A rental firm hires out six-axis industrial robot arms to workshops that need one for a season of part handling or arc welding. It needs a floor-standing arm with a hollow wrist, so that the hirer's tool cable runs protected through the forearm and out at the tool.

Hirers are often new to robots. They drive joints into their limits, knock the arm against fixtures and change tools weekly. Between hires the arm travels by hoist and van. The firm's fitters must be able to change a motor and set the axes to zero again on site, without measuring instruments. The forearm must reach through machine-tool doors. Dust and splashed coolant are normal. A power cut must not let the arm fall.

The arm joins the firm's existing anchor plates, tool plates and control cabinets. It is a middle-priced product: it should earn its cost over several years of hire, but it is no precision showpiece. The maker machines and assembles bought-in castings, and its vise opens to 150 mm.

| Need | Target or limit |
|---|---|
| Payload | 12 kg |
| Reach, turning axis to wrist centre | 1,463 mm |
| Load moment at the wrist | 20 N·m bending, 9 N·m about the last axis |
| Axis speed | at least 200°/s on the first three, 340°/s on the wrist |
| Turning range about the vertical | at least ±150° |
| Repeatability | 0.1 mm |
| Mass | at most 130 kg |
| Forearm width | at most 220 mm |
| Tool cable | 38 mm diameter |
| Protection | IP54 |
| Floor anchors | four M16 on a 250 mm square |
| Tool plate | eight M4 on a 72 mm circle, one 4 mm dowel |
| Cabinet | 200 V three-phase servo outputs, two size 10B connectors |
| Volume | 500 a year |

The designer's answer:

**What the load asks of each joint**

1. The worst case at rest is the arm stretched out level. The payload alone puts 12 × 9.81 × 1.313 + 20 = 175 N·m on the shoulder. With the arm's own weight I estimate 480 N·m there, and 200 N·m at the elbow. The joints are J1 to J6 from floor to tool.

| Axis | Reduction | Motor's rated torque × reduction | Drive rating | Needed at rest |
|---|---|---|---|---|
| J1 | 105 | 672 N·m | 490 | none on a level floor |
| J2 | 121 | 774 | 600 | about 480 |
| J3 | 108 | 346 | 245 | about 200 |
| J4 | 100 | 127 | 43 | about 26 |
| J5 | 100 | 48 | 31 | about 23 |
| J6 | 28.3 | 13.6 | 11 | 9 |

Every motor has a spring-applied brake. At J2 it holds 12 × 121 = 1,452 N·m, so a power cut leaves the arm standing.

**Reach without a counterweight**

2. The shoulder stands 150 mm in front of the turning axis and the lower arm is 605 mm long. The wrist centre lies 683 mm along the forearm and 185 mm above the elbow axis, which is 708 mm in a straight line. Together they give 1,463 mm. A balancer would relieve J2, but the drive already carries the load, and a balancer adds mass and another item to service.

3. The lower arm hangs on one side of the turret, with the J2 motor opposite. A fork with a second bearing would be stiffer, but needs two aligned bores and a wider turret. The reducer's own main bearings carry the arm instead. The price is bending in the turret's web, 62 mm thick but 22 mm at its pocket, so its root has an 8 mm radius.

4. J1 to J3 use cycloidal reducers, which tolerate the shocks of hire work better than strain wave units. J4 and J5 use strain wave units: J4 for the large bore, J5 because a small cup set gives 100 to 1 in one stage.

**Keeping the shoulder joint from slipping**

5. J2 peaks at 1,500 N·m. Six M12 on a 42 mm circle, at 129 N·m, pull about 54 kN each. At a friction of 0.15 they hold 6 × 54 × 0.021 × 0.15 = 1.02 kN·m, which is too little. Eight M8 on 82 mm, at 35 N·m, add 8 × 22 × 0.041 × 0.15 = 1.08 kN·m. The total of 2.1 kN·m is 1.4 times the peak. The faces must stay bare and dry. Two diamond dowels only set the angle.

**A clear way for the tool cable**

6. Wrist motors behind the elbow would need shafts through J4, just where the cable runs. I put both 150 W motors across the forearm instead. Each is 112 mm long, so it fits between side faces 140 mm apart. Belts run down both sides under cast covers, and the forearm is 200 mm wide.

7. J4 turns on a reducer with a 55 mm bore. A 53/51 mm liner and a 45/43 mm tool tube turn with the forearm inside it. The wrist's flat leads, 2.5 mm thick, lie in the 3 mm gap between the tubes. The tool cable has 43 mm here, 44 mm in the wrist's throat and 50 mm at the flange.

8. J6 has to pass round that bore: a 16:60 belt, a 15:25 bevel pair, then a 15-tooth pinion on 68 teeth cut on the hollow flange. At the 30 N·m peak the belt pulls 139 N before losses, against 180 N allowed. An eccentric sleeve takes the play out of the last mesh.

**The robot's own cables**

9. A J1 motor on the turning axis would block the cables. It stands 110 mm aside and drives a hollow gear. Twelve leads rise through a 42 mm tube and twist over 630 mm, or 270° a metre at ±170°. Loops behind the arm pay out as J2 and J3 swing. The J5 and J6 leads unplug at the elbow.

**Hirers and fitters**

10. Steel stops meet polyurethane sleeves on pins at J1 to J3. They cushion a slow overrun only. A run at full speed carries an estimated 300 to 400 J; the drive must brake it, or the pin bends. Before release, stops, pins and lugs must be sized to halt that, and about 100 J more in the motor's rotor, without the drive; the model still has the ones for a slow overrun only. The pin may bend, but such a blow can exceed the 450 N·m of J4's bearings, so the arm then goes to the workshop for a new pin and a check of its bearings.

11. A pin through two holes zeroes each of J1 to J3. A gauge with two 4 mm pins zeroes J4 to J6. Two M10 threads on the turret take lifting eyes.

**How the pieces are made at 500 a year**

- Die-casting tools would not pay at this volume, and the hollow links need cores. The links are therefore sand cast, with 1.5° draft and 2.5 mm of stock on machined faces.
- The base is grey iron: it does not move, so its weight costs the drives nothing. Turret, arm, elbow, forearm and wrist are A356 aluminium, heat-treated by the foundry.
- The elbow's drum is 149 mm across, to fit the vise. That leaves 1 mm for the casting's tolerance, which the foundry has yet to confirm; otherwise the drum must shrink.
- Gears are 16MnCr5, hobbed and case-hardened; J1's are then ground, J6's lapped together. Shafts, sleeves and rings are turned.
- The J2 and J3 stops, motor plates, brackets and flat covers are laser-cut; the J1 stop is milled from flat bar; gaskets are die-cut.
- Motors, reducers, bearings, belts, bevel gears, seals and connectors are bought.

**Assembly and service**

1. Build the turret with its J1 reducer and centre gear. Lower it over the cable tube and bolt it from below.
2. Fit the harness cap, J1 motor, J2 reducer and J2 motor, then the lower arm. Tighten its M12, then its M8.
3. Build the elbow with J3 and J4 on the bench and bolt it to the arm. Add the forearm.
4. Slide the wrist into the fork; fit its J5 pieces from both sides.
5. Fit the wrist motors, tension the belts, draw in the harness, grease, close the covers and set zero.

The J2 and J3 motors come out with their input gears, so the links stay bolted; the arm must be held first. The brakes leave with the motors, so the manual has the fitter first hang the arm from the hoist, in a sling on the side to which it would fall. That takes 480 / 0.605 = 793 N at the elbow for J2 and 200 / 0.708 = 282 N at the wrist for J3, while the whole robot weighs 1,138 N. The brakes of J4 to J6 hold through their belts, so the tool comes off before a belt is slackened. The wrist motors lie behind nine screws a side. The J5 sleeve is bonded in its bearing, so removing the wrist is workshop work.

**Check against the brief**

| Target | Verdict |
|---|---|
| Payload 12 kg | Met at rest on every axis, by estimated masses; fast cycles to be tested |
| Reach 1,463 mm | Met: 1,462.6 mm |
| Wrist moments | Met: J4 43, J5 31 and J6 11 N·m rated |
| Speeds | To be tested; J5 at 360°/s turns its motor at 6,000 rpm |
| Turning range | Met: ±170°, stop at 171.4°; stronger stops may take part of the 20° to spare |
| Repeatability 0.1 mm | To be tested |
| Mass 130 kg | Met by estimate at 116 kg; part estimates add up to 2 kg more, so weigh the first robot |
| Forearm 220 mm | Met: 200 mm |
| Cable 38 mm | Met: 43 mm at the narrowest; bending life to be tested |
| IP54 | To be tested; O-rings, gaskets, lip seals or flange sealant shut the joints. Bare, the elbow's flat covers, the hose guide, the J4 motor plate and J4's joint with the forearm would let splashes into the drum and the belt box, so they are set in sealant too, the plate on both faces. It is renewed at each J4 motor change and whenever such a cover comes off. J1's O-ring lies inside the screws that hold its output to the base, so sealant round the output's rim keeps splashes from their holes; the clamped faces stay dry |
| Anchors, tool plate, cabinet | Met in size: four 18 mm holes for M16 on a 250 mm square; eight M4 on 72 mm and a 4 mm dowel hole; 200 V motors and two size 10B connectors. The firm must still be asked for its contact layout and encoder protocol |
| Arm held in a power cut | Met at rest by the brakes' ratings: 1,452 N·m against 480 at J2, 432 against 200 at J3 and, tightest, 14 against 9 at J6; stopping from speed to be tested |
| Joints driven into their limits | J1 to J3: missed at full speed, where a pin bends unless the drive brakes; slow overruns to be tested. J4 to J6: missed, they have no stops and rely on the controller's limits. Before release J4 and J5 need a fixed stop each, which takes J4 below its ±180°. The blow that each must take has to be worked out, and a place for it: the drum's rim round J4 is only 6 mm thick, and the wrist turns 2 mm from the fork. J6 makes two full turns, so would the firm accept the controller's limit alone there? |
| Motor change and zeroing without instruments | Met in method for J1; at J2 and J3 the arm must hang in a sling, which is to be tried on site; on J4 to J6 the belt must also be tensioned, and doing that by feel is to be tested |
| Hoist and van | Not shown: the eyes' threads are in aluminium, so work out their hold, and the folded pose in which the robot hangs without tipping |
| Knocks against fixtures | Not shown: the blow on the wrist's gears and J4's bearings has to be worked out, and the torque at which the cabinet must stop the drives |
| Several years of hire | Not shown: work out the life of reducers, bearings and belts for the firm's duty, and test the leads at 270° a metre |
| Middle price | Not costed; price all pieces at 500 a year before release |

Weak spots:

- **Turret web:** it sees an estimated 45 MPa of stress amplitude in fast cycles and needs a fatigue test.
- **J4 bearings:** they are good for 450 N·m of tilt and may see about 380 at J3's peak; recalculate that with weighed parts before release.
- **J6 bevels:** they carry 3.97 N·m / 7.83 mm = 507 N at peak on teeth 6 mm wide, whose root and flank stresses are still to be calculated before release.
- **Wrist belts:** at 750 and 687 mm long they cannot be swapped, but their tooth forms differ too, so a spare must match in both.

design.py (build123d, millimetres) builds the pieces and their assembly, and ends with product, the parts list, where each made piece names the folder of its shop programs. Part 1 of 5:

FILE: design.py
"""Six-axis hollow-wrist industrial robot: 12 kg payload, 1,463 mm reach, 116 kg."""
import functools
import math
from typing import NamedTuple

from build123d import *


# ---------------------------------------------------------------- Axes
SHOULDER_X, SHOULDER_Z = 150, 460  # J2, from the foot of J1
ARM_LENGTH = 605  # J2 to J3
RISE = 185  # J3 to the J4 axis
WRIST_X = 683  # along J4 to the wrist centre
FLANGE_X = 100  # wrist centre to the tool face
LEAN, PITCH = 26, 3.7
J1_LIMIT, J4_LIMIT, J5_LIMIT, J6_LIMIT = 170, 180, 130, 360
J2_BACK, J2_FORWARD = 75, 135  # from upright
J3_UP, J3_DOWN = 170, 83  # from square to the lower arm
OVERRUN = 3  # degrees from a limit of J2 or J3 to its buffer; the range of J1 leaves room for 1.4
ZERO_PIN, ZERO_GAUGE = 6, 4  # J1 to J3 are zeroed by a pin through two holes in line, J4 to J6 by a gauge whose pins enter two holes side by side

# ---------------------------------------------------------------- Shop standards
DRAFT = 1.5  # degrees on cast walls
BLEND = 3  # radius where cast shapes meet
STOCK = 2.5  # on cast faces that are machined
PRINT = 30  # how far a core stands out of its casting
LEAD_IN = 0.5  # chamfer on seats and turned edges
EDGE_BREAK = 0.3  # chamfer that the programs put round the machined faces of the large castings; it is not drawn
CONE = 118  # degrees in a seat that is sunk by a drill
SLIP, BOND = 0.04, 0.02  # taken off a spigot that slides in; off a shaft that is bonded in its bearings
GLUE_GAP = 0.1  # put on the seat of a drawn tube that is bonded in
PRESS, PIN_PRESS = 0.05, 0.03  # put on a tube and on a pin that are pressed in
TIGHT, SNUG = 0.02, 0.01  # interference of a large and of a small bearing ring
DOWEL_PRESS = 0.02  # put on a dowel's shank, so that it keeps its lands as they are set: ISO 286 p6
DIAMOND = (0.03, 0.3, 20)  # a dowel's head: taken off its diameter; its lands, as a share of that; the slope of its flanks
DOWEL_POSITION = 0.06  # zone for the two dowel holes of J2, from their pilot
MILLED = 0.04  # put on a large pilot bore that is milled, not bored
COARSE = {3: 0.5, 4: 0.7, 5: 0.8, 6: 1, 8: 1.25, 10: 1.5, 12: 1.75}  # ISO 261 pitches
CLEAR = {3: 3.4, 4: 4.5, 5: 5.5, 6: 6.6, 8: 9, 10: 11, 12: 13.5}  # ISO 273 medium
HEAD = {3: (5.5, 2.5), 4: (7, 3), 5: (8.5, 4), 6: (10, 5), 8: (13, 6), 10: (16, 8), 12: (18, 10)}  # ISO 4762: head, key


# ---------------------------------------------------------------- Bought drives
class Servo(NamedTuple):
    """An AC servo motor with brake and encoder. Its face is z = 0 and its shaft points up."""
    name: str
    frame: float
    flange: float
    lengths: tuple  # stator, brake, encoder
    cap: float
    pilot: tuple  # diameter, height
    bolts: tuple  # circle, thread, count
    shaft: tuple  # diameter, length, key width, end thread
    box: tuple  # power socket or terminal box: width, height, length
    grams: tuple  # stator, rotor, brake, encoder


SERVO_130 = Servo("AC servo motor, 130 frame, 2 kW, 200 V 11 A, 6.4 N m, shaft seal, 24 V brake of 12 N m, 23-bit absolute encoder", 130, 14, (122, 41, 28), 76, (110, 6), (145, 8, 4), (22, 55, 6, 6), (46, 26, 62), (4700, 1900, 1500, 300))
SERVO_80 = Servo("AC servo motor, 80 frame, 1 kW, 200 V 6 A, 3.2 N m, shaft seal, 24 V brake of 4 N m, 23-bit absolute encoder", 80, 9, (90, 29, 21), 64, (70, 5), (90, 6, 4), (19, 35, 6, 5), (24, 14, 20), (1650, 720, 560, 170))
SERVO_60 = Servo("AC servo motor, 60 frame, 400 W, 200 V 2.8 A, 1.27 N m, 24 V brake of 1.5 N m, 23-bit absolute encoder", 60, 7, (69, 28, 22), 54, (50, 3), (70, 5, 4), (14, 30, 5, 0), (22, 12, 18), (780, 310, 290, 100))
SERVO_40 = Servo("AC servo motor, 40 frame, 150 W, 200 V 1.6 A, 0.48 N m, 24 V brake of 0.5 N m, 23-bit absolute encoder", 40, 6, (66, 28, 18), 38, (30, 2.5), (46, 4, 2), (8, 25, 0, 0), (16, 8, 14), (380, 130, 170, 60))
ENCODER_SOCKET = (14, 8, 11)


class Reducer(NamedTuple):
    """A reducer unit on its own main bearings. Its flange seats on z = 0 and its output looks up."""
    name: str
    ratio: float
    flange: tuple  # diameter, thickness
    spigot: tuple  # diameter, length
    output: tuple  # diameter, height of its face
    case_bolts: tuple  # circle, thread, count
    output_bolts: tuple
    dowels: tuple  # circle, diameter, count, length, how deep they are pressed into the link
    nose: tuple  # the case in front of its flange: diameter, height
    bearings: tuple  # bore, outside, width, and where each stands
    grams: tuple  # case, output, input, one bearing ring
    face_ring: float = 0  # bore of the O-ring in the output's face, inside its screws
    outer_bolts: tuple = ()  # a second circle in the output, round the first


J1_UNIT = Reducer("hollow cycloidal reducer, size 50C, 32.5 to 1, 490 N m, with main bearings", 32.5, (222, 71), (182, 6), (150, 79), (204, 8, 8), (116, 12, 6), (116, 8, 1, 18, 10), (222, 71), (134, 170, 16, (2, 38)), (5900, 6000, 700, 500), 68)
J2_UNIT = Reducer("cycloidal reducer, size 60N, 121 to 1, 600 N m, with main bearings and input gear", 121, (183, 16), (150, 14), (120, 56), (167, 8, 12), (42, 12, 6), (84, 12, 2, 28, 16), (146, 23), (106, 136, 11, (-12, 9)), (2200, 5400, 400, 225), 21, (82, 8, 8))
J3_UNIT = Reducer("cycloidal reducer, size 25N, 108 to 1, 245 N m, with main bearings and input gear", 108, (133, 14), (106, 14), (94, 48), (120, 6, 12), (42, 12, 6), (68, 8, 1, 18, 10), (106, 21), (84, 100, 9, (-3, 10)), (870, 2450, 120, 90), 21)
J4_UNIT = Reducer("strain wave reducer, large-bore unit 32, 50 to 1, 43 N m, bore 55, on two crossed roller bearings, tilting moment 450 N m", 50, (136, 10), (112, 24), (100, 29), (124, 5, 12), (84, 6, 8), (84, 5, 1, 12, 6), (112, 22), (90, 106, 8, (-2, 12)), (880, 1380, 400, 65))
J1_INPUT = (56, 90, 18, 76)  # hollow input shaft: bore, flange, its face behind the case's, M5 bolt circle
J4_INPUT = (55, 68, 32, 62)  # the same, with M3
J2_INPUT, J3_INPUT = (34, 24, 30), (28, 20, 22)  # input gears: sleeve, gear, height of its end
J1_COUNTERBORE, OUTPUT_BORE = 45, 14  # for the J1 case's screws; the grease way through the outputs of J2 and J3
GREASE_PORT, GREASE_WAY = (8, 1, 12), 5  # thread, pitch and depth for a taper plug or a nipple; the hole behind it
O_RING, GROOVE = 2, (2.7, 1.5)  # cord of the static seals; width and depth of their grooves

# ---------------------------------------------------------------- Base
FOOT, FOOT_HEIGHT, FOOT_LUG, FOOT_RADIUS = 290, 18, 75, 20
FOOT_WAIST = (272, 254)  # between the lugs
ANCHOR_SQUARE, ANCHOR_HOLE = 250, 18  # for four M16
BASE_TOP, BASE_WALL = 243, 7
PEDESTAL = [(10, -127, 125, 116, 54, 46), (BASE_TOP, -118, 111, 111, 74, 54)]  # height, back, front, half width, front and back corner radii
PLINTH = (26, 3)  # band round the foot of the pedestal: its top, and how far it stands out
BASE_DECK, BASE_EARTH_X = 222, -64  # underside of the J1 seat, and the earth screw in it
BASE_OPENING, FLOOR_COVER, FLOOR_RECESS = 168, 200, 6
BOX_X, BOX_WIDTH, BOX_LOW, BOX_HIGH, BOX_RIM = -166, 118, 45, 201, 14  # connector box
BOX_Z = (BOX_LOW + BOX_HIGH) / 2
SHELF_X, SHELF_WIDTH, SHELF_LOW, SHELF_TOP = 147, 80, 207, 233  # carries the J1 stop
J1_ZERO, J1_ZERO_PIN, J1_ZERO_LUG = (-113, -70), 8, (20, 16)  # the J1 zeroing holes and their long pin; width of their lugs on base and turret, and height of the base's
J1_STOP_RADIUS, J1_STOP_SCREWS = 134, 48
J1_SEAT = BASE_TOP + J1_UNIT.output[1]  # where the turret lies on the reducer
J1_STOP = (26, 72, 10, 14, 38)  # stop block: length, width, foot, post, height
TUBE_OD, TUBE_BORE, TUBE_SPIGOT, TUBE_TOP = 50, 42, (47, 18), 384  # J1 cable tube

# ---------------------------------------------------------------- Turret
DECK = [(125, J1_SEAT - STOCK), (123.5, 367), (112, 367), (108, 358), (98, 358), (90, 368), (58, 371), (48, 381 + STOCK)]  # radius, height
DECK_RIM, DECK_BOSS = 367, 381
GEAR_ROOM, GEAR_CEILING = 178, 358
J1_MODULE, J1_TEETH, J1_FACE = 2, (26, 84), 14  # pinion and centre gear
J1_MOTOR_Y = J1_MODULE * sum(J1_TEETH) / 2
J1_MOTOR_Z, MOTOR_PAD = 394, 134
PINION_FLOOR = 328
J1_BEARING, J1_SEAL = (60, 78, 10), (50, 72, 8)
J2_SEAT_Y, J2_MOTOR_Y, J2_RING = -56, 12, 185
TOWER_WEB = [(62, J1_SEAT - STOCK), (166, J1_SEAT - STOCK), (186, 350), (190, 410), (96, 430), (70, 400)]
TOWER_WEB_Y, TOWER_BLEND = (-54, 8), 8  # the web's faces; the radius at its root
TOWER_POCKET, POCKET_FLOOR = [(126, 333), (159, 333), (174, 354), (174, 378), (126, 378)], -32  # in the web's far side
TAIL_LUG, TAIL_BOSS = (-156, 52, 350), (40, 362)  # carries the J1 stop pin: end, width, top; diameter and top of the boss round the pin
TURRET_LUG = 361  # top of the zeroing lug, which runs down to the mould's parting
BRACKET_X, BRACKET_WIDTH, BRACKET_ENDS, BRACKET_EYE = -88, 32, (364, 412), (66, 48)
HARNESS_CAP, CAP_PILOT, CAP_TOP = (78, 60), 3, 420  # it hoods the cable tube and grips the leads on the turret: flange and body, depth of its pilot, top
LIFTING_EYES, EYE_BOSS = [(-92, 58, 370), (128, -26, 556)], 26  # threads for two M10 eye bolts, which come off after transport
HOSE_BRACKET = (-72, 34, 24, 22)  # its ends, height, shelf
DRESS_Y, DRESS_Z, DRESS_SCREWS = -129, 331, (-48, 20)  # pads for the hose bracket
J1_BUFFER, BUFFER, BARB = (26, 16, 16), (28, 16, 16), (17, 1.5)  # polyurethane sleeves: outside, bore, length; the pin's head that keeps them on
STOP_PIN, J1_STOP_PIN = (22, 34, 26, 5.5), (25, TAIL_BOSS[1] - J1_SEAT, 28, 50)  # the hole and its depth; the shoulder and its length
STOP_EAR = (42, 46, 34)  # width round the J2 pins; thickness at the forward and at the back one
J2_STOP_RADIUS, J2_STOP_ANGLE = 107, 16
J3_STOP_RADIUS, J3_BUFFER_ANGLE = 82, 43
J2_STOP_PLATE, J3_STOP_PLATE = 20, 15
J2_ZERO, ZERO_EAR = (-58, 84), (18, -47, 14)  # the J2 zeroing holes, with the arm upright; their ear on the turret: width, face, thickness

# ---------------------------------------------------------------- Lower arm: z runs from J2 to J3
ARM_INNER, ARM_WALL = -82, 6
ARM_ROWS = [  # z, half width at the inner face, half width at the outer face, y of the outer face
    (0, 80, 56, -153), (50, 74, 47, -168), (97, 66, 29, -181), (175, 54, 24, -175), (260, 45, 21, -169), (345, 41, 19, -165),
    (420, 40, 18, -165), (490, 41, 20, -165), (550, 46, 32, -157), (ARM_LENGTH, 57, 46, -150)]
SHOULDER_RECESS = (51, 88, 24)  # radius, top, half width there
SHOULDER_FLOOR, SHOULDER_SLOPE, SHOULDER_SPOT = -148, 16.5, (64, -138)  # the recess's sloping floor; the face under the screws
OUTER_SEAT, OUTER_SEAT_Y = (16, 38), -124  # counterbores under the shoulder cover for the outer screws of J2: diameter, depth; their floor
ELBOW_RECESS, ELBOW_SPOT = (41, 496, 14), 66
ELBOW_FLOOR, ARM_PLUG_Z, ARM_PLUG = -125, 520, 26
ARM_GROMMETS, GROMMET_HOLE, GROMMET_NECK = (190, 455), 35, (33, 10)  # a cable tie closes the neck on the conduit
ARM_SCALLOPS = [(61, -126, 66), (42, -122, 556)]  # spot faces for hose clamps
ARM_TAPS = [(-8, 114), (8, 114), (0, 445), (0, 460)]
ZERO_LUG, J3_ZERO = (79, 22, 18), 71  # for the J3 zeroing pin: end, width, depth; the pin's distance from J3
ARM_HUB, SHOULDER_HUB = 24, 52  # solid metal under the stops, and from J2 up to the arm's hollow

# ---------------------------------------------------------------- Elbow: origin on J3, x along J4
J3_SEAT_Y, J3_MOTOR_Y, BARREL, MOTOR_WELL = -58, -22, 138, 114
CHEEKS, ELBOW_WALL = (-50, 35), 7
RIB_LINE = [(44, -50), (76, -18), (99, 16), (152, 70), (221, 113)]  # front edge of the cheeks: two arcs
NAPE = [(72, 150), (60, 134), (60, 112), (43, 70)]
SADDLE = [(46, 40), (46, 75), (0, 72), (-74, 63), (-74, 53), (-40, 40)]  # pad for a wire feeder
DRUM, DRUM_BACK, DRUM_FRONT, DRUM_MOUTH = 149, 70, 224, 100  # the drum stays under 150 for the vise
DRUM_EYE, J4_TUBE = 58, (53, 51, 148, 233)  # the hole for the hose guide; the liner's outside, bore and ends
TOOL_TUBE = (45, 43, 76, 252)  # the tool cable runs inside it, and the wrist's flat leads between it and the liner: outside, bore, ends
J4_ZERO = (199, 217, 232)  # the J4 zeroing holes: degrees from the far side over the top, x on the drum and on the forearm
GUIDE_FLANGE, GUIDE_BOLTS, GUIDE_END, GUIDE_SEAL = (78, 6), 68, 16, (TOOL_TUBE[0], 52, 4)  # the guide holds a lip seal on the tool tube
DRUM_BELLY = (148, 160, 71)  # swelling under the drum: x, z, radius
DRUM_PAD = (106, 52, 82)  # front, width, top above J4
GUARD_LINE = [(97, 42), (175, 108)]  # the sloping wall between the ribs
ELBOW_PLUG, PLUG_DIMPLE = (97, 77, 36, 52), (14, 2)  # x, z, hole, head; the recess in its head
J4_SEAT_X = 200
J4_BELT = (5, 9, 90, 48, 24)  # pitch, width, teeth of belt, driven pulley and motor pulley
J4_BELT_X, J4_MOTOR_DROP = 161, 15  # belt plane; degrees that the motor lies below level
BELT_BOX = (143, 179, 51)  # back, front, radius round the motor
LID_DEPTH, LID_WALL, LID_SEAT = 22, 4, 14  # black cap on the belt box
J4_PLATE, J4_PLATE_SCREWS = (72, 90, 6), (40, 76)
JUNCTION = [(60, 14), (94, 14), (123, 48), (167, 82), (167, 96), (60, 96)]  # black cover on the far cheek
JUNCTION_DEPTH, JUNCTION_WALL, JUNCTION_SEAT, JUNCTION_BACK = 66, 4, 43, 10
SOCKET_THREAD, SOCKET_FLANGE, SOCKETS_Y, SOCKETS_Z = (20, 1.5, 7), (26, 4), (53, 84), 55  # two M23 sockets in its back, where the wrist's leads are unplugged
SOCKET_BARREL, WRIST_PLUG = (23, 18), (26, 46)  # diameter, length
JUNCTION_SCREWS = [(68, 22), (137, 88), (68, 88)]

# ---------------------------------------------------------------- Forearm: origin on J4 above J3
ROOT_X, ROOT_BACK = 226, 242  # the flange that is screwed to J4
ROOT_SEAT, DRIVER_HOLE = 241, 14  # the rim of its screws' coned seats, and the holes that lead to the upper two
ROOT_WASHER = (6.4, 12, 2.3, 9)  # DIN 6319 C spherical washer: bore, outside, height, radius
TUBE_BOSS, LEAD_ROOM, LEAD_WAY = 60, 238, (20, 30, 247)  # round the tool tube; end of the ring gap; the hole from there to the motors: diameter, height, end
ROOT_CONE = [(238, 0, 73), (270, 7, 66), (345, 24, 52)]  # x, centre height, radius
FORK_RADIUS, FORK_GAP, SIDE_Y, CROWN = 52, 116, 70, 4.5
SIDE_LINE = [  # outline of the sides and their covers, from the top of the fork's round end to its bottom
    (615, 61), (550, 68), (490, 74), (430, 79), (370, 80), (328, 79), (298, 74), (272, 61), (251, 45), (247, 30), (253, 6),
    (262, -18), (276, -28), (304, -29), (338, -26), (387, -17), (450, -11), (522, -13), (582, -23), (630, -38), (660, -48)]
FORK_SLOT = [(454, 0), (464, 26), (488, 42), (590, 50), (594, FORK_GAP / 2)]  # x, half width
TUNNEL_ROOF, TUNNEL_RADIUS = 25, 49.5  # way of the tool cable
MOTOR_ROOM = (30, 72.5, 438, 61)  # floor, ceiling, front, half width
SIDE_WINDOW = (312, 432)
SIDE_POCKET, SIDE_FLOOR = [(438, 30), (470, 4), (530, 2), (580, -6), (622, -16), (622, 44), (550, 54), (470, 61), (438, 66)], 63
COVER_Y, COVER_WALL, COVER_BEVEL = 100, 3.5, 12
GASKET_SHEET, GASKET, HUG = 1, 0.8, 0.2  # as cut, and squeezed; its holes are so much under their screws
COVER_SCREWS = [(292, 64), (470, 69), (580, 58), (657, 49), (WRIST_X + 46, 0), (655, -39), (530, -7), (401, -8), (270, -14)]
COVER_SEAT = 84  # under the screws' heads
WRIST_MOTOR_Z, WRIST_BELT_Y = 51, 88.5
J5_BELT, J6_BELT = (3, 9, 250, 20, 20), (3, 9, 229, 60, 16)  # the J6 motor lies in front, so that its belt clears the arch of the cover
WRIST_PLATE, WRIST_PLATE_SCREWS = (56, 4), (38, 18)  # width, thickness; spacing and height of the slots
FORK_BORE, FORK_BOLTS, FORK_FLANGE, FORK_PLUG = 66, 73, 80, (600, 16)

# ---------------------------------------------------------------- Wrist: origin at its centre
WRIST_HALF, WRIST_BARREL, WRIST_FRONT, WRIST_NECK = 56, 94, 60, 112
PASSAGE, THROAT = 50, 44  # the flange's bore for the tool cable; the narrowest place behind it
J5_BEARING, J5_SEAL, J5_SUPPORT = (60, 76, 8), (66, 76, 4), (40, 52, 7)
J5_BEARING_Y, FLEXSPLINE_Y = -42, -33
CUP = {"od": 60, "width": 6.5, "bolts": 54, "pitch": 43.18, "depth": 21.4, "boss": 27.2, "bore": 11, "boss bolts": 19, "boss height": 3.6, "hub": 18.8, "hub height": 4.6}  # strain wave cup set 17
J5_RATIO = 100
SPLINE_Y = FLEXSPLINE_Y - CUP["depth"]
J5_ZERO = (-50, -64)  # y of the zeroing holes on top of the wrist and of the fork
INPUT_BEARING, J6_INPUT_BEARING = (8, 16, 5), (12, 28, 8)  # 688 and 7001
PINION_BEARING = (10, 22, 6)  # 6900 at the rear of the J6 pinion's shaft, and an HK1212 at its front
NEEDLE_BEARING_BORE = 12  # shaft diameter, inside the needles
NEEDLE_BEARING_OD = 18  # outside diameter, once pressed in
NEEDLE_BEARING_L = 12  # width
NEEDLE_BEARING_NEEDLE = 2  # needle diameter
NEEDLE_BEARING_N = 17  # needles
NEEDLE_BEARING_WALL = 1.0  # cup wall
TRUNNION_FLANGE, TRUNNION_BOLTS, SUPPORT_Y = (64, 4), 54, 65
SHIM = 0.5  # the middle one of the thicknesses that are chosen from at assembly
J5_INPUT_BEARINGS, J6_INPUT_BEARINGS, INPUT_END = (67, 75), (64.5, 73.5), 95  # from the wrist centre
RETAINING_RING = (68, 75, 1.5)  # groove, outside, thickness
BEVEL_MODULE, BEVEL_TEETH, BEVEL_FACE = 1.25, (15, 25), 6
BEVEL_ROOM, BEVEL_FLOOR = 44, 24.7  # its bore centres the trunnion
J6_MODULE, J6_TEETH, J6_SHIFT, J6_GEAR_X = 1, (15, 68), 0.2, (47, 55)
ECCENTRIC, TAKE_UP = 0.5, 0.09  # throw of the pinion's sleeve, and how far it is set in to take the play out of the mesh
PINION_Y = J6_MODULE * sum(J6_TEETH) / 2 - TAKE_UP
PINION_REAR, ECCENTRIC_SLEEVE = -29, (24, 24, 45)  # floor of the rear bearing's seat; the sleeve's outside and ends
ADJUSTER = (28.5, 8, 7, 12)  # two set screws turn the sleeve against each other and lock it: x, offset from its axis, their seats, length
J6_BEARING, J6_SEAL, J6_BEARING_X = (70, 86, 8), (75, 85, 7), 70
WRIST_TUBE, BORE_SEAL = (54, 30, 95), (55, 63, 5)  # a fixed tube shuts the gears off from the bore: its spigot and ends; the lip seal that runs on it
WRIST_PORTS = [(51, 0, 53), (0, 36, 45), (0, -35, 45)]  # to fill and vent, below and above: the ring gear, the bevels, the J5 cup
NOSE, NOSE_LIP, NOSE_END, NOSE_BOLTS = 108, 9, 98, 96
NOSE_SQUARE, NOSE_CORNERS, CORNER_BOLTS, CORNER_BLEND = 95, 126, 116, 8.5  # the lip's four corners
FLANGE, FLANGE_BOLTS = 84, 72  # tool face: eight M4 and a dowel hole of 4

# ---------------------------------------------------------------- Connector plate
PANEL, PLATE, SHEET = 5, 3, 2  # thickness of the connector plate and the cable bracket; of small plates; of flat covers
CONNECTOR_AT, CONNECTOR_SCREWS, CONNECTOR_CUTOUT, CONNECTOR = (-23, 11), (32, 83), (35, 60), (43, 93, 29)  # heavy-duty connector, size 10B; places are across and down
MODULE_PITCH = 19  # each connector holds three modules
BOARD, BOARD_AT, BOARD_SCREWS, STANDOFF = (38, 92, 1.6), (0, 13), (29, 83), 40
ENCODER_PLUGS, TRUNK_PLUG, CELL_PLUG = [(0, 32 - 8 * k) for k in range(6)], (0, -21), (0, -38)  # on the board
CELL, CELL_AT, EARTH_AT = (14.5, 50), (-16, -53), (36, -54)
STUD_FLANGE = 1  # of the weld studs inside the plate, which leave no hole in it
HARNESS = 28.5  # corrugated conduit NW 23 round the eight leads of J3 to J6
BASE_BUNDLE, BASE_CLIP_Y = 40, -52  # all twelve leads, and the clip that holds them on the floor cover
LEADS = {  # diameter, and place in the bundle; screened torsion cables with thin-walled ETFE cores
    "J1 power": (10.5, -11.6, 6.3), "J1 encoder": (5, 0, 15), "J2 power": (10.5, 13, 2.2), "J2 encoder": (5, 14.4, -6.1),
    "J3 power": (8.5, 1.1, -7.3), "J3 encoder": (5, 7.9, -4.5), "J4 power": (7, -2.3, 7.8), "J4 encoder": (5, 4.8, 0.2),
    "J5 power": (6.5, -1.6, 0.4), "J5 encoder": (5, -7.8, -1.2), "J6 power": (6.5, 5, 6.7), "J6 encoder": (5, -6.3, -6.6)}
SPREAD = 1.12  # the leads stand so much further apart in the insert that grips them
FLAT_LEAD, CLOCK_SPRING = 2.5, (100, 10, 62, 28, 10)  # thickness of the wrist's four flat leads, 9 wide; their spirals in the drum: first x, spacing, radii, steps of 86 degrees


# ================================================================ Frames and machined features
def sin(angle):
    return math.sin(math.radians(angle))


def cos(angle):
    return math.cos(math.radians(angle))


def facing(way, x=0.0, y=0.0, z=0.0):
    """The plane through a point that looks along "+X", "-Y" and so on."""
    normal = [float(way[0] + "1") * (way[1] == axis) for axis in "XYZ"]
    return Plane((x, y, z), (0, 1, 0) if way[1] == "X" else (1, 0, 0), normal)


def spots(face, places):
    return [Plane(face.from_local_coords((u, v, 0)), face.x_dir, face.z_dir) for u, v in places]


def circle(face, diameter, count, start=0.0):
    return spots(face, [(diameter / 2 * cos(start + 360 * k / count), diameter / 2 * sin(start + 360 * k / count)) for k in range(count)])


def bolt_circle(face, bolts):
    """Evenly spaced screws that straddle the face's x axis."""
    return circle(face, bolts[0], bolts[2], 180 / bolts[2])


def dowel_spots(face, unit):
    return circle(face, unit.dowels[0], unit.dowels[2])


def corners(face, width, height):
    return spots(face, [(u * width / 2, v * height / 2) for u, v in ((1, 1), (-1, 1), (-1, -1), (1, -1))])


def belt_centres(belt):
    """The distance between the pulleys that a toothed belt of this length asks for."""
    pitch, _, teeth, first, second = belt
    r1, r2 = first * pitch / (2 * math.pi), second * pitch / (2 * math.pi)
    distance = pitch * teeth / 2
    for _ in range(20):
        a = math.asin((r1 - r2) / distance)
        distance = (pitch * teeth - r1 * (math.pi + 2 * a) - r2 * (math.pi - 2 * a)) / (2 * math.cos(a))
    return distance


class Holes(NamedTuple):
    """Holes of one size. Each spot is a plane on the mouth that looks out of the metal."""
    name: str
    spots: list
    d: float
    depth: float
    kind: str = "drilled"  # or tapped, reamed, spotfaced
    through: bool = False
    fine: float = 0  # the pitch, where it is not the coarse one
    point: float = 140  # the angle of a blind hole's floor
    sunk: float = 0  # depth of the countersink in a mouth that lies open

    @property
    def pitch(self):
        return self.fine or COARSE[self.d]


class Seat(NamedTuple):
    """A round machined face or bore, sunk by depth from its plane; an island may stay in its middle."""
    name: str
    face: Plane
    d: float
    depth: float
    cored: float = 0  # the opening that is there before
    fit: bool = False
    island: float = 0


class Pad(NamedTuple):
    """A flat that is milled right across, or sunk with the cutter's corners."""
    name: str
    face: Plane
    width: float
    height: float
    corner: float = 0


def tapped(name, places, d, depth, through=False, sunk=0.0):
    return Holes(name, places, d, depth, "tapped", through, sunk=sunk)


def clearance(name, places, d, depth):
    return Holes(name, places, CLEAR[d], depth, "drilled", True)


def pilot(name, face, d, depth, cored=0.0):
    """The milled bore that centres a reducer or a motor."""
    return Seat(name, face, d + MILLED, depth, cored, True)


def dowel_holes(name, face, unit):
    return Holes(name, dowel_spots(face, unit), unit.dowels[1], unit.dowels[4], "reamed")


def spot_faces(name, places, d, depth):
    """Flats for the places, sunk so deep into a face."""
    return Holes(name, [place.offset(depth) for place in places], d, depth, "spotfaced")


def coned_seats(name, places, d, depth):
    """The same, sunk by a drill's point; the places lie level with their rims."""
    return Holes(name, [place.offset(depth) for place in places], d, depth, point=CONE)


def far_mouths(holes, sunk=LEAD_IN):
    """The countersinks where through holes come out."""
    return Holes(f"far mouths of the {holes.name}", [Plane(s.offset(-holes.depth).origin, s.x_dir, -s.z_dir) for s in holes.spots], holes.d, 1, through=True, sunk=sunk)


def j4_zero(x, radius, z=0.0):
    """The mouth of a J4 zeroing hole."""
    way = Vector(0, cos(J4_ZERO[0]), sin(J4_ZERO[0]))
    return Plane(Vector(x, 0, z) + way * radius, (1, 0, 0), way)


def grease_port(name, places, depth, sunk=0.0):
    """A port into a chamber that lies so deep; a long one is tapped only at its mouth."""
    d, pitch, deep = GREASE_PORT
    if depth < deep + 3 * pitch:
        return [Holes(name, places, d, depth, "tapped", True, pitch, sunk=sunk)]
    return [Holes(f"way of the {name}", places, GREASE_WAY, depth, through=True), Holes(name, places, d, deep, "tapped", False, pitch, sunk=sunk)]


def spun(points):
    """A solid of revolution about z from (radius, height) corners."""
    with BuildPart(mode=Mode.PRIVATE) as part:
        with BuildSketch(Plane.XZ):
            Polygon(*points, align=None)
        revolve(axis=Axis.Z)
    return part.part


def run_out(holes):
    """How much deeper than a blind thread or reamed seat its drill goes."""
    return 2.5 * holes.pitch if holes.kind == "tapped" else 0.55


def pilot_drill(holes):
    return round(holes.d - holes.pitch + 0.01, 1) if holes.kind == "tapped" else holes.d - 0.2 * (holes.kind == "reamed")


def cutter(feature):
    """The metal that a feature takes away."""
    if isinstance(feature, Pad):
        return [prism(oblong(feature.width, feature.height, feature.corner), feature.face, 2 * STOCK)]
    r, depth = feature.d / 2, feature.depth
    if isinstance(feature, Seat):
        lead, inner = LEAD_IN * feature.fit, feature.island / 2
        mouth = [(r, -lead), (r + lead, 0), (r + lead, 2 * STOCK)] if lead else [(r, 2 * STOCK)]
        return [feature.face * spun([(inner, -depth), (r, -depth), *mouth, (inner, 2 * STOCK)])]
    if feature.through or feature.kind == "spotfaced":
        end = [(0, -depth - 0.01 * feature.through), (r, -depth - 0.01 * feature.through)]
    else:
        drill = pilot_drill(feature) / 2
        floor = -depth - run_out(feature) * (drill < r)
        end = [(0, floor - drill / math.tan(math.radians(feature.point / 2))), (drill, floor)] + [(drill, -depth), (r, -depth)] * (drill < r)
    mouth = [(r, -feature.sunk), (r + feature.sunk + 1, 1)] if feature.sunk else [(r, 1)]
    tool = spun([*end, *mouth, (0, 1)])
    return [spot * tool for spot in feature.spots]


def machine(features):
    """Cuts the features into the part that is being built."""
    for kinds in ((Pad, Seat), Holes):
        if tools := [tool for feature in features if isinstance(feature, kinds) for tool in cutter(feature)]:
            add(tools, mode=Mode.SUBTRACT)


def threads(*features):
    """Tapped holes, as a bought unit lists them."""
    return [{"male": False, "d": h.d, "pitch": h.pitch, "from": xyz(s.origin), "to": xyz(s.origin - s.z_dir * h.depth)} for h in features for s in h.spots]


def xyz(vector):
    return [round(v, 4) for v in vector]


def outline(points, radius=0.0):
    """A polygon with rounded corners; radius may be a list, one for each corner."""
    with BuildSketch(mode=Mode.PRIVATE) as sketch:
        area = sum(a[0] * b[1] - a[1] * b[0] for a, b in zip(points, points[1:] + points[:1]))
        Polygon(*(points if area > 0 else points[::-1]), align=None)
        for point, r in zip(points, radius if isinstance(radius, list) else [radius] * len(points)):
            if r:
                fillet(sketch.vertices().sort_by_distance((*point, 0))[0], r)
    return sketch.sketch


def oblong(width, height, radius, u=0.0, v=0.0):
    return outline([(u + i * width / 2, v + j * height / 2) for i, j in ((-1, -1), (1, -1), (1, 1), (-1, 1))], radius)


def prism(sketch, plane, amount, taper=0.0):
    return extrude((plane * sketch).faces()[0], amount, dir=plane.z_dir, taper=taper, mode=Mode.PRIVATE)


def drawn_in(points, by):
    """The corners of an anticlockwise outline, with every side moved inward."""
    moved = []
    for k, point in enumerate(points):
        a, b = (Vector(point) - Vector(points[k - 1])).normalized(), (Vector(points[(k + 1) % len(points)]) - Vector(point)).normalized()
        shift = Vector(-a.Y - b.Y, a.X + b.X) * (by / (1 + a.dot(b)))
        moved.append((point[0] + shift.X, point[1] + shift.Y))
    return moved


def across(draw, points, near, far):
    """An (x, z) outline, drawn by draw(points), that runs to both sides of the parting at y = 0 with draft."""
    sections = [(Plane.XZ.offset(-y) * draw(drawn_in(points, abs(y) * math.tan(math.radians(DRAFT))))).faces()[0].outer_wire() for y in (near, 0, far)]
    return Solid.make_loft(sections, ruled=True)


def slab(sketch, y0, y1):
    """An (x, z) outline between two values of y."""
    return prism(sketch, Plane.XZ.offset(-max(y0, y1)), abs(y1 - y0))


def rod(face, d, length, end=None):
    """A cylinder, or a cone to the diameter end, that stands on a plane."""
    return face * spun([(0, 0), (d / 2, 0), ((end or d) / 2, length), (0, length)])


def loop(points, y, inset=0.0, guide=None, parts=4):
    """A smooth closed curve through anticlockwise (x, z) points at y, moved inward by inset."""
    guide, count, moved, knots = guide or points, len(points), [], [0.0]
    for k, point in enumerate(points):
        before, here, after = Vector(points[k - 1]), Vector(point), Vector(points[(k + 1) % count])
        way = ((here - before).normalized() * (after - here).length + (after - here).normalized() * (here - before).length).normalized()
        moved.append(Vector(here.X - way.Y * inset, y, here.Y + way.X * inset))
        knots.append(knots[-1] + math.dist(guide[k], guide[(k + 1) % count]))
    whole = Edge.make_spline(moved, periodic=True, parameters=knots)
    if parts == 1:
        return Wire([whole])
    ends, ways = [round(count * k / parts) for k in range(parts + 1)], [Vector(whole.geom_adaptor().DN(knot, 1)) for knot in knots]
    return Wire([Edge.make_spline((moved + moved[:1])[a:b + 1], [ways[a], ways[b]], parameters=knots[a:b + 1], scale=False) for a, b in zip(ends, ends[1:])])


ARM = Location((SHOULDER_X, 0, SHOULDER_Z), (0, -LEAN, 0))
ELBOW = Location((ARM * Pos(0, 0, ARM_LENGTH)).position, (0, -PITCH, 0))
FOREARM = ELBOW * Pos(0, 0, RISE)
WRIST = FOREARM * Pos(WRIST_X, 0, 0)


# ================================================================ Base
J1_TOP = facing("+Z", z=BASE_TOP)
BOX_FACE = facing("-X", BOX_X, 0, BOX_Z)
FLOOR_SEAT, FLOOR_BOLTS = facing("-Z", z=FLOOR_RECESS), (BASE_OPENING + FLOOR_COVER) / 2
FLOOR_SCREWS = circle(FLOOR_SEAT, FLOOR_BOLTS, 6)
PLATE_SCREWS = [(u * (BOX_WIDTH - BOX_RIM) / 2, v * (BOX_HIGH - BOX_LOW - 2 * BOX_RIM) / 2) for u in (-1, 1) for v in (-1, 0, 1)]
STOP_SEAT, BASE_ZERO = facing("+Z", J1_STOP_RADIUS, 0, SHELF_TOP), facing("+Z", *J1_ZERO, BASE_TOP)
STOP_SCREWS = spots(STOP_SEAT, [(0, v * J1_STOP_SCREWS / 2) for v in (-1, 1)])
CARRIER_SCREWS = bolt_circle(facing("-Z", z=BASE_DECK), J1_UNIT.output_bolts)
BASE_TOOLING = Holes("tooling holes", [s for k, s in enumerate(circle(J1_TOP, J1_UNIT.output_bolts[0], 6)) if k % 3], CLEAR[6], BASE_TOP - BASE_DECK + STOCK, through=True)
BASE_EARTH = tapped("earth screw", [facing("-Z", BASE_EARTH_X, 0, BASE_DECK)], 5, 9)
ANCHORS = Holes("anchor holes", corners(facing("-Z"), ANCHOR_SQUARE, ANCHOR_SQUARE), ANCHOR_HOLE, FOOT_HEIGHT, through=True)
ANCHOR_MOUTHS = far_mouths(ANCHORS)
BASE_BELOW = [
    Pad("sole", facing("-Z"), FOOT + 6, FOOT + 6),
    Seat("floor cover recess", facing("-Z"), FLOOR_COVER + 1, FLOOR_RECESS, BASE_OPENING),
    ANCHORS,
    Holes("screw seats", [s.offset(STOCK) for s in CARRIER_SCREWS + BASE_EARTH.spots], 22, STOCK, "spotfaced"),
    tapped("floor cover screws", FLOOR_SCREWS, 4, 8, True)]
BASE_ABOVE = [
    Seat("reducer rim", J1_TOP.offset(4), J1_UNIT.output[0] + 30, 0, TUBE_BORE - 4),
    pilot("carrier pilot", J1_TOP.offset(4), J1_UNIT.output[0], 4, TUBE_BORE - 4),
    Seat("tube seat", J1_TOP, TUBE_SPIGOT[0], BASE_TOP - BASE_DECK + STOCK + 1, TUBE_BORE - 4, True),
    Pad("stop seat", STOP_SEAT, 32, SHELF_WIDTH + 20),
    spot_faces("zeroing lug", [BASE_ZERO], J1_ZERO_LUG[0] + 8, STOCK),
    clearance("carrier screws", bolt_circle(J1_TOP, J1_UNIT.output_bolts), 12, BASE_TOP - BASE_DECK),
    dowel_holes("carrier dowel", J1_TOP, J1_UNIT),
    Holes("J1 zeroing hole", [BASE_ZERO], J1_ZERO_PIN, 10, "reamed"),
    tapped("stop screws", STOP_SCREWS, 10, 17),
    BASE_TOOLING]
BASE_BEHIND = [
    Pad("connector face", BOX_FACE, BOX_WIDTH + 8, BOX_HIGH - BOX_LOW + 8),
    tapped("plate screws", spots(BOX_FACE, PLATE_SCREWS), 5, 10)]


def pedestal(low, high, wall=0.0):
    """The tapering body between two heights, or the room inside it."""
    sections = []
    for z in (low, high):
        share = (z - PEDESTAL[0][0]) / (PEDESTAL[1][0] - PEDESTAL[0][0])
        _, back, front, half, r1, r2 = [a + (b - a) * share for a, b in zip(*PEDESTAL)]
        points = [(back + wall, wall - half), (front - wall, wall - half), (front - wall, half - wall), (back + wall, half - wall)]
        sections.append(Plane.XY.offset(z) * outline(points, [r2 - wall, r1 - wall, r1 - wall, r2 - wall]))
    return loft(sections, mode=Mode.PRIVATE)


def j1_zero_lug(low, high):
    width, plane = J1_ZERO_LUG[0], Plane((*J1_ZERO, low), (*J1_ZERO, 0), (0, 0, 1))
    return prism(oblong(1.5 * width, width, [0, width / 2 - 0.1, width / 2 - 0.1, 0], -width / 4), plane, high - low, DRAFT)


@functools.cache
def base_outside():
    edge, lug, (waist_x, waist_y) = FOOT / 2, FOOT / 2 - FOOT_LUG, (w / 2 for w in FOOT_WAIST)
    quarter = [(waist_x, lug - 12), (edge, lug), (edge, edge), (lug, edge), (lug - 12, waist_y)]
    half = quarter + [(-x, y) for x, y in quarter[::-1]]
    foot = outline(half + [(-x, -y) for x, y in half], [10, 10, FOOT_RADIUS, 10, 10] * 4)
    with BuildPart(mode=Mode.PRIVATE) as base:
        add(prism(foot, Plane.XY.offset(-STOCK), FOOT_HEIGHT + STOCK, 2))
        fillet(base.edges().group_by(Axis.Z)[-1], 3)
        add(pedestal(PEDESTAL[0][0], BASE_TOP))
        fillet(base.edges().group_by(Axis.Z)[-1], 5)
        add(pedestal(PEDESTAL[0][0], PLINTH[0], -PLINTH[1]))
        fillet(base.faces().filter_by(Plane.XY).sort_by(Axis.Z)[2].outer_wire().edges(), 2)
        fillet(base.faces().filter_by(Plane.XY).sort_by(Axis.Z)[1].inner_wires()[0].edges(), 2)
        add(rod(J1_TOP.offset(-2), J1_UNIT.output[0] + 26, 6 + STOCK, J1_UNIT.output[0] + 22))
        add(prism(oblong(BOX_WIDTH + 3, BOX_HIGH - BOX_LOW + 3, 14), BOX_FACE.offset(-56), 56 + STOCK, DRAFT))
        fillet(base.edges(Select.NEW), BLEND)
        shelf = outline([(105, SHELF_LOW - 22), (SHELF_X, SHELF_LOW + 6), (SHELF_X, SHELF_TOP + STOCK), (121, SHELF_TOP + STOCK), (105, SHELF_TOP - 6)], [0, 8, 0, 0, 0])
        add(slab(shelf, -SHELF_WIDTH / 2, SHELF_WIDTH / 2))
        add(j1_zero_lug(BASE_TOP - J1_ZERO_LUG[1], BASE_TOP + STOCK))
    return base.part


@functools.cache
def base_room():
    with BuildPart(mode=Mode.PRIVATE) as room:
        add(pedestal(FLOOR_RECESS + 8, BASE_TOP - 10, BASE_WALL))
        fillet(room.edges().group_by(Axis.Z)[0] + room.edges().group_by(Axis.Z)[-1], 6)
        add(rod(facing("+Z", z=BASE_DECK - STOCK), 144, 15, 166), mode=Mode.SUBTRACT)  # the deck is thicker under the reducer
        add(rod(facing("-Z", z=20), BASE_OPENING, 20 + PRINT, BASE_OPENING - 4))
        add(rod(facing("+Z", z=BASE_DECK - 5), TUBE_BORE + 1, 28 + PRINT, TUBE_BORE - 2))
        add(prism(oblong(BOX_WIDTH - 2 * BOX_RIM, BOX_HIGH - BOX_LOW - 2 * BOX_RIM, 8), BOX_FACE.offset(-60), 60 + PRINT))
    return room.part


def make_base():
    with BuildPart() as base:
        add(base_outside())
        add(base_room(), mode=Mode.SUBTRACT)
        machine(BASE_BELOW + BASE_ABOVE + BASE_BEHIND + [BASE_EARTH])
        machine([ANCHOR_MOUTHS])
    return base.part


# ================================================================ Turret
J1_FACE_DOWN = facing("-Z", z=J1_SEAT)
J1_MOTOR = facing("+Z", 0, J1_MOTOR_Y, J1_MOTOR_Z)
J2_FACE = facing("-Y", SHOULDER_X, J2_SEAT_Y, SHOULDER_Z)
J2_MOTOR = facing("+Y", SHOULDER_X, J2_MOTOR_Y, SHOULDER_Z)
J2_BUFFER_GAP = OVERRUN + J2_STOP_ANGLE + math.degrees(math.asin(BUFFER[0] / 2 / J2_STOP_RADIUS))
J2_BUFFERS = spots(J2_FACE, [(J2_STOP_RADIUS * cos(a), J2_STOP_RADIUS * sin(a)) for a in (90 - J2_FORWARD - J2_BUFFER_GAP, 90 + J2_BACK + J2_BUFFER_GAP)])
J1_PIN = facing("-Z", -J1_STOP_RADIUS, 0, J1_SEAT)
J1_SEAL_TOP, CAP_SEAT = DECK_BOSS - CAP_PILOT, facing("+Z", z=DECK_BOSS)
TURRET_ZERO = Holes("J1 zeroing hole", [facing("-Z", *J1_ZERO, J1_SEAT)], J1_ZERO_PIN, TURRET_LUG - J1_SEAT, "reamed", True)
J2_ZERO_FACE = facing("-Y", SHOULDER_X + J2_ZERO[0], ZERO_EAR[1], SHOULDER_Z + J2_ZERO[1])
EAR_ZERO = Holes("J2 zeroing hole", [J2_ZERO_FACE], ZERO_PIN, ZERO_EAR[2], "reamed", True)
EYE_SEATS = [facing("+Z", *place) for place in LIFTING_EYES]
BRACKET_SEAT = facing("+Z", BRACKET_X - 18, 0, BRACKET_ENDS[0])
BRACKET_SCREWS = spots(BRACKET_SEAT, [(0, v * BRACKET_WIDTH / 4) for v in (-1, 1)])
DRESS_PADS = [facing("-Y", x, DRESS_Y, DRESS_Z) for x in DRESS_SCREWS]
J1_GREASE = [facing("+Z", x, y, DECK_RIM + 3) for x, y in ((-72, 32), (12, -70))]
J2_GREASE = facing("+X", SHOULDER_X + 82, -14, SHOULDER_Z)
TURRET_TOOLING = Holes("tooling holes", circle(J1_FACE_DOWN, J1_UNIT.case_bolts[0], 8)[1:4:2], CLEAR[6], DECK[3][1] - J1_SEAT + 1, through=True)
TURRET_BELOW = [
    Pad("J1 face", facing("-Z", 8, 24, J1_SEAT), 330, 320),
    pilot("J1 case pilot", J1_FACE_DOWN, J1_UNIT.spigot[0], J1_UNIT.spigot[1] + 1, GEAR_ROOM),
    Seat("centre gear bearing", facing("-Z", z=GEAR_CEILING), J1_BEARING[1] - TIGHT, J1_BEARING[2], 64, True),
    Seat("tube seal", facing("-Z", z=GEAR_CEILING + J1_BEARING[2]), J1_SEAL[1], DECK_BOSS - GEAR_CEILING - J1_BEARING[2] + STOCK + 0.5, 64, True),
    tapped("J1 case screws", bolt_circle(J1_FACE_DOWN, J1_UNIT.case_bolts), 8, 17),
    Holes("stop pin", [J1_PIN], J1_STOP_PIN[0], DECK_RIM - J1_SEAT, "reamed", True),
    TURRET_ZERO,
    TURRET_TOOLING]
TURRET_ABOVE = [
    Pad("J1 motor face", J1_MOTOR, MOTOR_PAD + 4, MOTOR_PAD + 4),
    pilot("J1 motor pilot", J1_MOTOR, SERVO_130.pilot[0], SERVO_130.pilot[1] + 1, 104),
    Pad("bracket seat", facing("+Z", BRACKET_X - 24, 0, BRACKET_ENDS[0]), 48, BRACKET_WIDTH + 12, 10),
    Seat("cap seat", CAP_SEAT, HARNESS_CAP[0] + 2, 0, J1_SEAL[1] - 4),
    Seat("seal mouth", CAP_SEAT, J1_SEAL[1], 1, J1_SEAL[1], True),
    spot_faces("grease port seats", J1_GREASE, 18, 2),
    tapped("J1 motor screws", bolt_circle(J1_MOTOR, SERVO_130.bolts), 8, 18),
    tapped("bracket screws", BRACKET_SCREWS, 6, 12),
    spot_faces("lifting eye seats", EYE_SEATS, EYE_BOSS + 4, 2),
    tapped("lifting eyes", EYE_SEATS, 10, 19),
    *grease_port("J1 grease ports", J1_GREASE, DECK_RIM + 3 - GEAR_CEILING)]
TURRET_NEAR = [
    Seat("J2 face", J2_FACE, J2_RING + 3, 0, J2_UNIT.spigot[0] - 6),
    *[Seat("buffer seat", s, STOP_EAR[0] + 10, 0) for s in J2_BUFFERS],
    pilot("J2 case pilot", J2_FACE, J2_UNIT.spigot[0], J2_UNIT.spigot[1] + 1, J2_UNIT.spigot[0] - 6),
    pilot("J2 motor pilot", J2_FACE.offset(J2_SEAT_Y - J2_MOTOR_Y + 22), SERVO_130.pilot[0], 25, 104),
    *[Pad("hose bracket pad", s, 30, 30) for s in DRESS_PADS],
    tapped("J2 case screws", bolt_circle(J2_FACE, J2_UNIT.case_bolts), 8, 17),
    *[Holes("stop pin", [s], *STOP_PIN[:2], "reamed", thick == STOP_PIN[1]) for s, thick in zip(J2_BUFFERS, STOP_EAR[1:])],
    EAR_ZERO,
    tapped("hose bracket screws", DRESS_PADS, 6, 12)]

TURRET_FAR = [
    Pad("J2 motor face", J2_MOTOR, MOTOR_PAD + 2, MOTOR_PAD + 2),
    pilot("pilot mouth", J2_MOTOR, SERVO_130.pilot[0], 1, SERVO_130.pilot[0] + MILLED),
    tapped("J2 motor screws", bolt_circle(J2_MOTOR, SERVO_130.bolts), 8, 18)]
TURRET_JIG = grease_port("J2 grease port", [J2_GREASE], 30, LEAD_IN)
TURRET_MOUTHS = [far_mouths(TURRET_ZERO), far_mouths(EAR_ZERO), far_mouths(TURRET_TOOLING, 1.5)]


def squircle(half, corner, y):
    """A square with round corners about J2, as sixteen points; a circle if corner equals half."""
    points = []
    for k in range(16):
        a = 22.5 * k
        c, s, flat = abs(cos(a)), abs(sin(a)), half - corner
        reach = half / max(c, s)
        if reach * min(c, s) > flat:
            reach = flat * (c + s) + math.sqrt(corner**2 - (flat * (c - s)) ** 2)
        points.append(Vector(SHOULDER_X + reach * cos(a), y, SHOULDER_Z + reach * sin(a)))
    return Wire([Edge.make_spline(points, periodic=True, parameters=list(range(17)))])


def tower_web():
    """The web under the J2 ring. Its root is blended into a seat that lies just inside the deck and bridges the deck's groove."""
    (outer, low), (inner, top) = DECK[:2]
    near, far = TOWER_WEB_Y
    with BuildPart(mode=Mode.PRIVATE) as web:
        add(slab(outline(TOWER_WEB, [0, 0, 25, 0, 0, 20]), near, far))
        fillet(web.faces().sort_by(Axis.X)[0].edges().filter_by(Axis.Y, reverse=True), TOWER_BLEND)
        with BuildSketch(Plane.XZ):
            add(outline([(0, low), (outer - 0.5, low), (inner - 0.5, top - 1), (0, top + 5)], [0, 0, 4, 0]))
        revolve(axis=Axis.Z)
        fillet(web.edges(Select.NEW).filter_by_position(Axis.Z, low + 1, SHOULDER_Z), TOWER_BLEND)
        add(slab(oblong(2 * SHOULDER_X, 2 * SHOULDER_Z, 0, SHOULDER_X, SHOULDER_Z), near - TOWER_BLEND - 1, far + TOWER_BLEND + 1), mode=Mode.INTERSECT)
    return web.part


@functools.cache
def turret_outside():
    bottom = Plane.XY.offset(J1_SEAT - STOCK)
    with BuildPart(mode=Mode.PRIVATE) as turret:
        with BuildSketch(Plane.XZ):
            add(outline([(0, DECK[0][1]), *DECK, (0, DECK[-1][1])], [0, 0, 4, 3, 4, 4, 6, 6, 3, 0]))
        revolve(axis=Axis.Z)
        add(prism(oblong(MOTOR_PAD + 2, MOTOR_PAD + 2, 18, 0, J1_MOTOR_Y), bottom, J1_MOTOR_Z - J1_SEAT + 2 * STOCK, DRAFT))
        fillet(turret.edges(Select.NEW), BLEND)
        add(prism(oblong(60, TAIL_LUG[1], 12, TAIL_LUG[0] + 30), bottom, TAIL_LUG[2] - J1_SEAT + STOCK, 3))
        fillet(turret.edges(Select.NEW), BLEND)
        add(rod(facing("+Z", -J1_STOP_RADIUS, 0, TAIL_LUG[2] - 1), TAIL_BOSS[0], TAIL_BOSS[1] + 1 - TAIL_LUG[2], TAIL_BOSS[0] - 1))
        add(j1_zero_lug(J1_SEAT - STOCK, TURRET_LUG))
        add(prism(oblong(30, BRACKET_WIDTH + 10, 5, BRACKET_X - 15), Plane.XY.offset(TAIL_LUG[2]), BRACKET_ENDS[0] + STOCK - TAIL_LUG[2], 2))
        for x in DRESS_SCREWS:
            add(prism(oblong(22, 34, 4, x, DRESS_Y - STOCK + 17), bottom, 23, 2))
            fillet(turret.edges(Select.NEW), BLEND)
        for port in J1_GREASE:
            add(rod(port.offset(-8), 22, 10, 19))
            fillet(turret.edges(Select.NEW), BLEND)
        add(rod(J2_FACE.offset(-22), J2_RING, 22 + STOCK, J2_RING - 1))
        ring, pad = J2_RING / 2 - 3, MOTOR_PAD / 2
        add(Solid.make_loft([squircle(ring, ring, J2_SEAT_Y + 18), squircle(79, 62, -18), squircle(pad + 1, 26, 0), squircle(pad - 1, 20, J2_MOTOR_Y + STOCK)]))
        fillet(turret.edges(Select.NEW), BLEND)
        add(tower_web())
        add(prism(outline(TOWER_POCKET, 6), Plane.XZ.offset(-TOWER_WEB_Y[1] - TOWER_BLEND), TOWER_WEB_Y[1] + TOWER_BLEND - POCKET_FLOOR, 3), mode=Mode.SUBTRACT)
        ears = [(buffer.offset(STOCK - 0.5), STOP_EAR[0], thick + STOCK - 0.5) for buffer, thick in zip(J2_BUFFERS, STOP_EAR[1:])]
        for face, width, thick in ears + [(J2_ZERO_FACE, ZERO_EAR[0], ZERO_EAR[2])]:
            way, end, length = Vector(face.origin.X - SHOULDER_X, 0, face.origin.Z - SHOULDER_Z), width / 2 - 0.1, width / 2 + 28
            add(prism(oblong(length, width, [0, end, end, 0], (width - length) / 2), Plane(face.offset(-thick).origin, way, face.z_dir), thick))
        add(rod(CAP_SEAT.offset(20), HARNESS_CAP[0] + 6, 70), mode=Mode.SUBTRACT)  # the back ear gives way to the cutter of the cap's seat
        for seat, high in zip(EYE_SEATS, (14, 26)):
            add(rod(seat.offset(-high), EYE_BOSS + 1, high + 2, EYE_BOSS - 0.5))
        add(rod(J2_GREASE.offset(-10), 22, 10, 19))
    return turret.part


@functools.cache
def turret_rooms():
    """The gear chamber of J1 and the grease chamber of J2."""
    with BuildPart(mode=Mode.PRIVATE) as gears:
        with BuildSketch(Plane.XZ):
            low, high, r = J1_SEAT - PRINT, DECK_BOSS + PRINT, GEAR_ROOM / 2
            add(outline([(0, low), (r - 2, low), (r, J1_SEAT - STOCK), (r, GEAR_CEILING), (33, GEAR_CEILING), (31, high), (0, high)], [0, 0, 0, 3, 0, 0, 0]))
        revolve(axis=Axis.Z)
        floor = PINION_FLOOR - J1_MOTOR_Z
        add(J1_MOTOR * spun([(0, floor), (32, floor), (34, floor + 18), (52, floor + 36), (52, STOCK), (51, PRINT), (0, PRINT)]))
    depth, r = J2_MOTOR_Y - J2_SEAT_Y, J2_UNIT.spigot[0] / 2 - 3
    grease = J2_FACE * spun([(0, PRINT), (r, PRINT), (r, -22), (58, -42), (52, -54), (52, -depth - 22), (0, -depth - 22)])
    return gears.part, grease


def make_turret():
    with BuildPart() as turret:
        add(turret_outside())
        add(list(turret_rooms()), mode=Mode.SUBTRACT)
        machine(TURRET_BELOW + TURRET_ABOVE + TURRET_NEAR + TURRET_FAR + TURRET_JIG)
        machine(TURRET_MOUTHS)
    return turret.part


# ================================================================ Lower arm
ARM_J2, ARM_J3 = facing("+Y", 0, ARM_INNER, 0), facing("+Y", 0, ARM_INNER, ARM_LENGTH)
J2_OUTPUT_Y, J3_OUTPUT_Y = J2_SEAT_Y - J2_UNIT.output[1], J3_SEAT_Y - J3_UNIT.output[1]
J2_PILOT, J3_PILOT = ARM_J2.offset(J2_OUTPUT_Y - ARM_INNER), ARM_J3.offset(J3_OUTPUT_Y - ARM_INNER)
SHOULDER_SEAT, ELBOW_SEAT = facing("-Y", 0, SHOULDER_SPOT[1], 0), facing("-Y", 0, ELBOW_FLOOR, ARM_LENGTH)
SHOULDER_PLANE = Plane((0, SHOULDER_FLOOR, 0), (1, 0, 0), (0, -cos(SHOULDER_SLOPE), -sin(SHOULDER_SLOPE)))
SHOULDER_SCREWS = [(0, -42), (-31, 36), (31, 36)]
OUTER_SCREWS = bolt_circle(facing("-Y", 0, OUTER_SEAT_Y, 0), J2_UNIT.outer_bolts)
J3_BUFFER_GAP = OVERRUN + math.degrees(math.asin(BUFFER[0] / 2 / J3_STOP_RADIUS))
J3_STOP_ENDS = (J3_BUFFER_ANGLE + J3_UP + J3_BUFFER_GAP, 360 + J3_BUFFER_ANGLE - J3_DOWN - J3_BUFFER_GAP)
J2_STOP_HOLES = [(-11, J2_STOP_RADIUS - 1), (11, J2_STOP_RADIUS - 1)]
J3_STOP_HOLES = [(-24, -78), (0, -J3_STOP_RADIUS), (24, -78)]
J2_STOP_SPOTS, J3_STOP_SPOTS = ([facing("+Y", x, ARM_INNER, z + hub) for x, z in holes] for holes, hub in ((J2_STOP_HOLES, 0), (J3_STOP_HOLES, ARM_LENGTH)))
ARM_PLUG_SEAT = facing("-Y", 0, ELBOW_FLOOR, ARM_PLUG_Z)


def arm_outer_y(z):
    low, high = next((a, b) for a, b in zip(ARM_ROWS, ARM_ROWS[1:]) if z <= b[0])
    return low[3] + (high[3] - low[3]) * (z - low[0]) / (high[0] - low[0])


GREASE_POCKET, J2_POCKET, J3_POCKET = 18, 14, 6  # in the middle of each pilot: diameter, depths
ARM_PORTS = [port for seat, floor in ((SHOULDER_SEAT, J2_OUTPUT_Y - J2_POCKET), (ELBOW_SEAT, J3_OUTPUT_Y - J3_POCKET)) for port in grease_port("grease port", [seat], floor - seat.origin.Y, LEAD_IN)]
ARM_ZERO = Holes("J3 zeroing hole", [facing("+Y", J3_ZERO, ARM_INNER, ARM_LENGTH)], ZERO_PIN, ZERO_LUG[2], "reamed", True)
ARM_DRAIN = Holes("drain hole", [facing("+Y", 0, ARM_INNER, 75)], CLEAR[6], 25, through=True)
ARM_GUIDES = tapped("hose guide screws", [facing("-Y", x, arm_outer_y(z) - 0.5, z) for x, z in ARM_TAPS], 5, ARM_WALL + 3, True, sunk=1)
ARM_INSIDE = [
    Pad("inner face", facing("+Y", 0, ARM_INNER, ARM_LENGTH / 2 - 11), 170, ARM_LENGTH + 156),
    pilot("J2 output pilot", ARM_J2, J2_UNIT.output[0], ARM_INNER - J2_OUTPUT_Y),
    pilot("J3 output pilot", ARM_J3, J3_UNIT.output[0], ARM_INNER - J3_OUTPUT_Y)]
ARM_INSIDE_JIG = [
    dowel_holes("J2 dowels", J2_PILOT, J2_UNIT),
    dowel_holes("J3 dowel", J3_PILOT, J3_UNIT),
    tapped("J2 stop screws", J2_STOP_SPOTS, 12, ARM_HUB, True),
    tapped("J3 stop screws", J3_STOP_SPOTS, 8, 17),
    Holes("J2 zeroing hole", [facing("+Y", J2_ZERO[0], ARM_INNER, J2_ZERO[1])], ZERO_PIN, 10, "reamed"),
    ARM_ZERO,
    ARM_DRAIN]
ARM_OUTSIDE = [
    Seat("J2 screw face", SHOULDER_SEAT.offset(16), SHOULDER_SPOT[0], 16),
    *[Seat("J2 outer screw seat", spot.offset(OUTER_SEAT[1]), *OUTER_SEAT, 1) for spot in OUTER_SCREWS],
    Seat("J3 screw face", ELBOW_SEAT, ELBOW_SPOT, 0),
    *[Seat("clamp seat", facing("-Y", x, y - 30, z), 14, 30, 1) for x, y, z in ARM_SCALLOPS]]
ARM_OUTSIDE_JIG = [
    clearance("J2 output screws", bolt_circle(SHOULDER_SEAT, J2_UNIT.output_bolts), 12, J2_OUTPUT_Y - SHOULDER_SPOT[1]),
    clearance("J2 outer screws", OUTER_SCREWS, J2_UNIT.outer_bolts[1], J2_OUTPUT_Y - OUTER_SEAT_Y),
    clearance("J3 output screws", bolt_circle(ELBOW_SEAT, J3_UNIT.output_bolts), J3_UNIT.output_bolts[1], J3_OUTPUT_Y - ELBOW_FLOOR),
    tapped("clamp screws", [facing("-Y", x - 2, y, z) for x, y, z in ARM_SCALLOPS], 5, 8, sunk=LEAD_IN),
    tapped("shoulder cover screws", spots(SHOULDER_PLANE, SHOULDER_SCREWS), 4, 7),
    *ARM_PORTS]
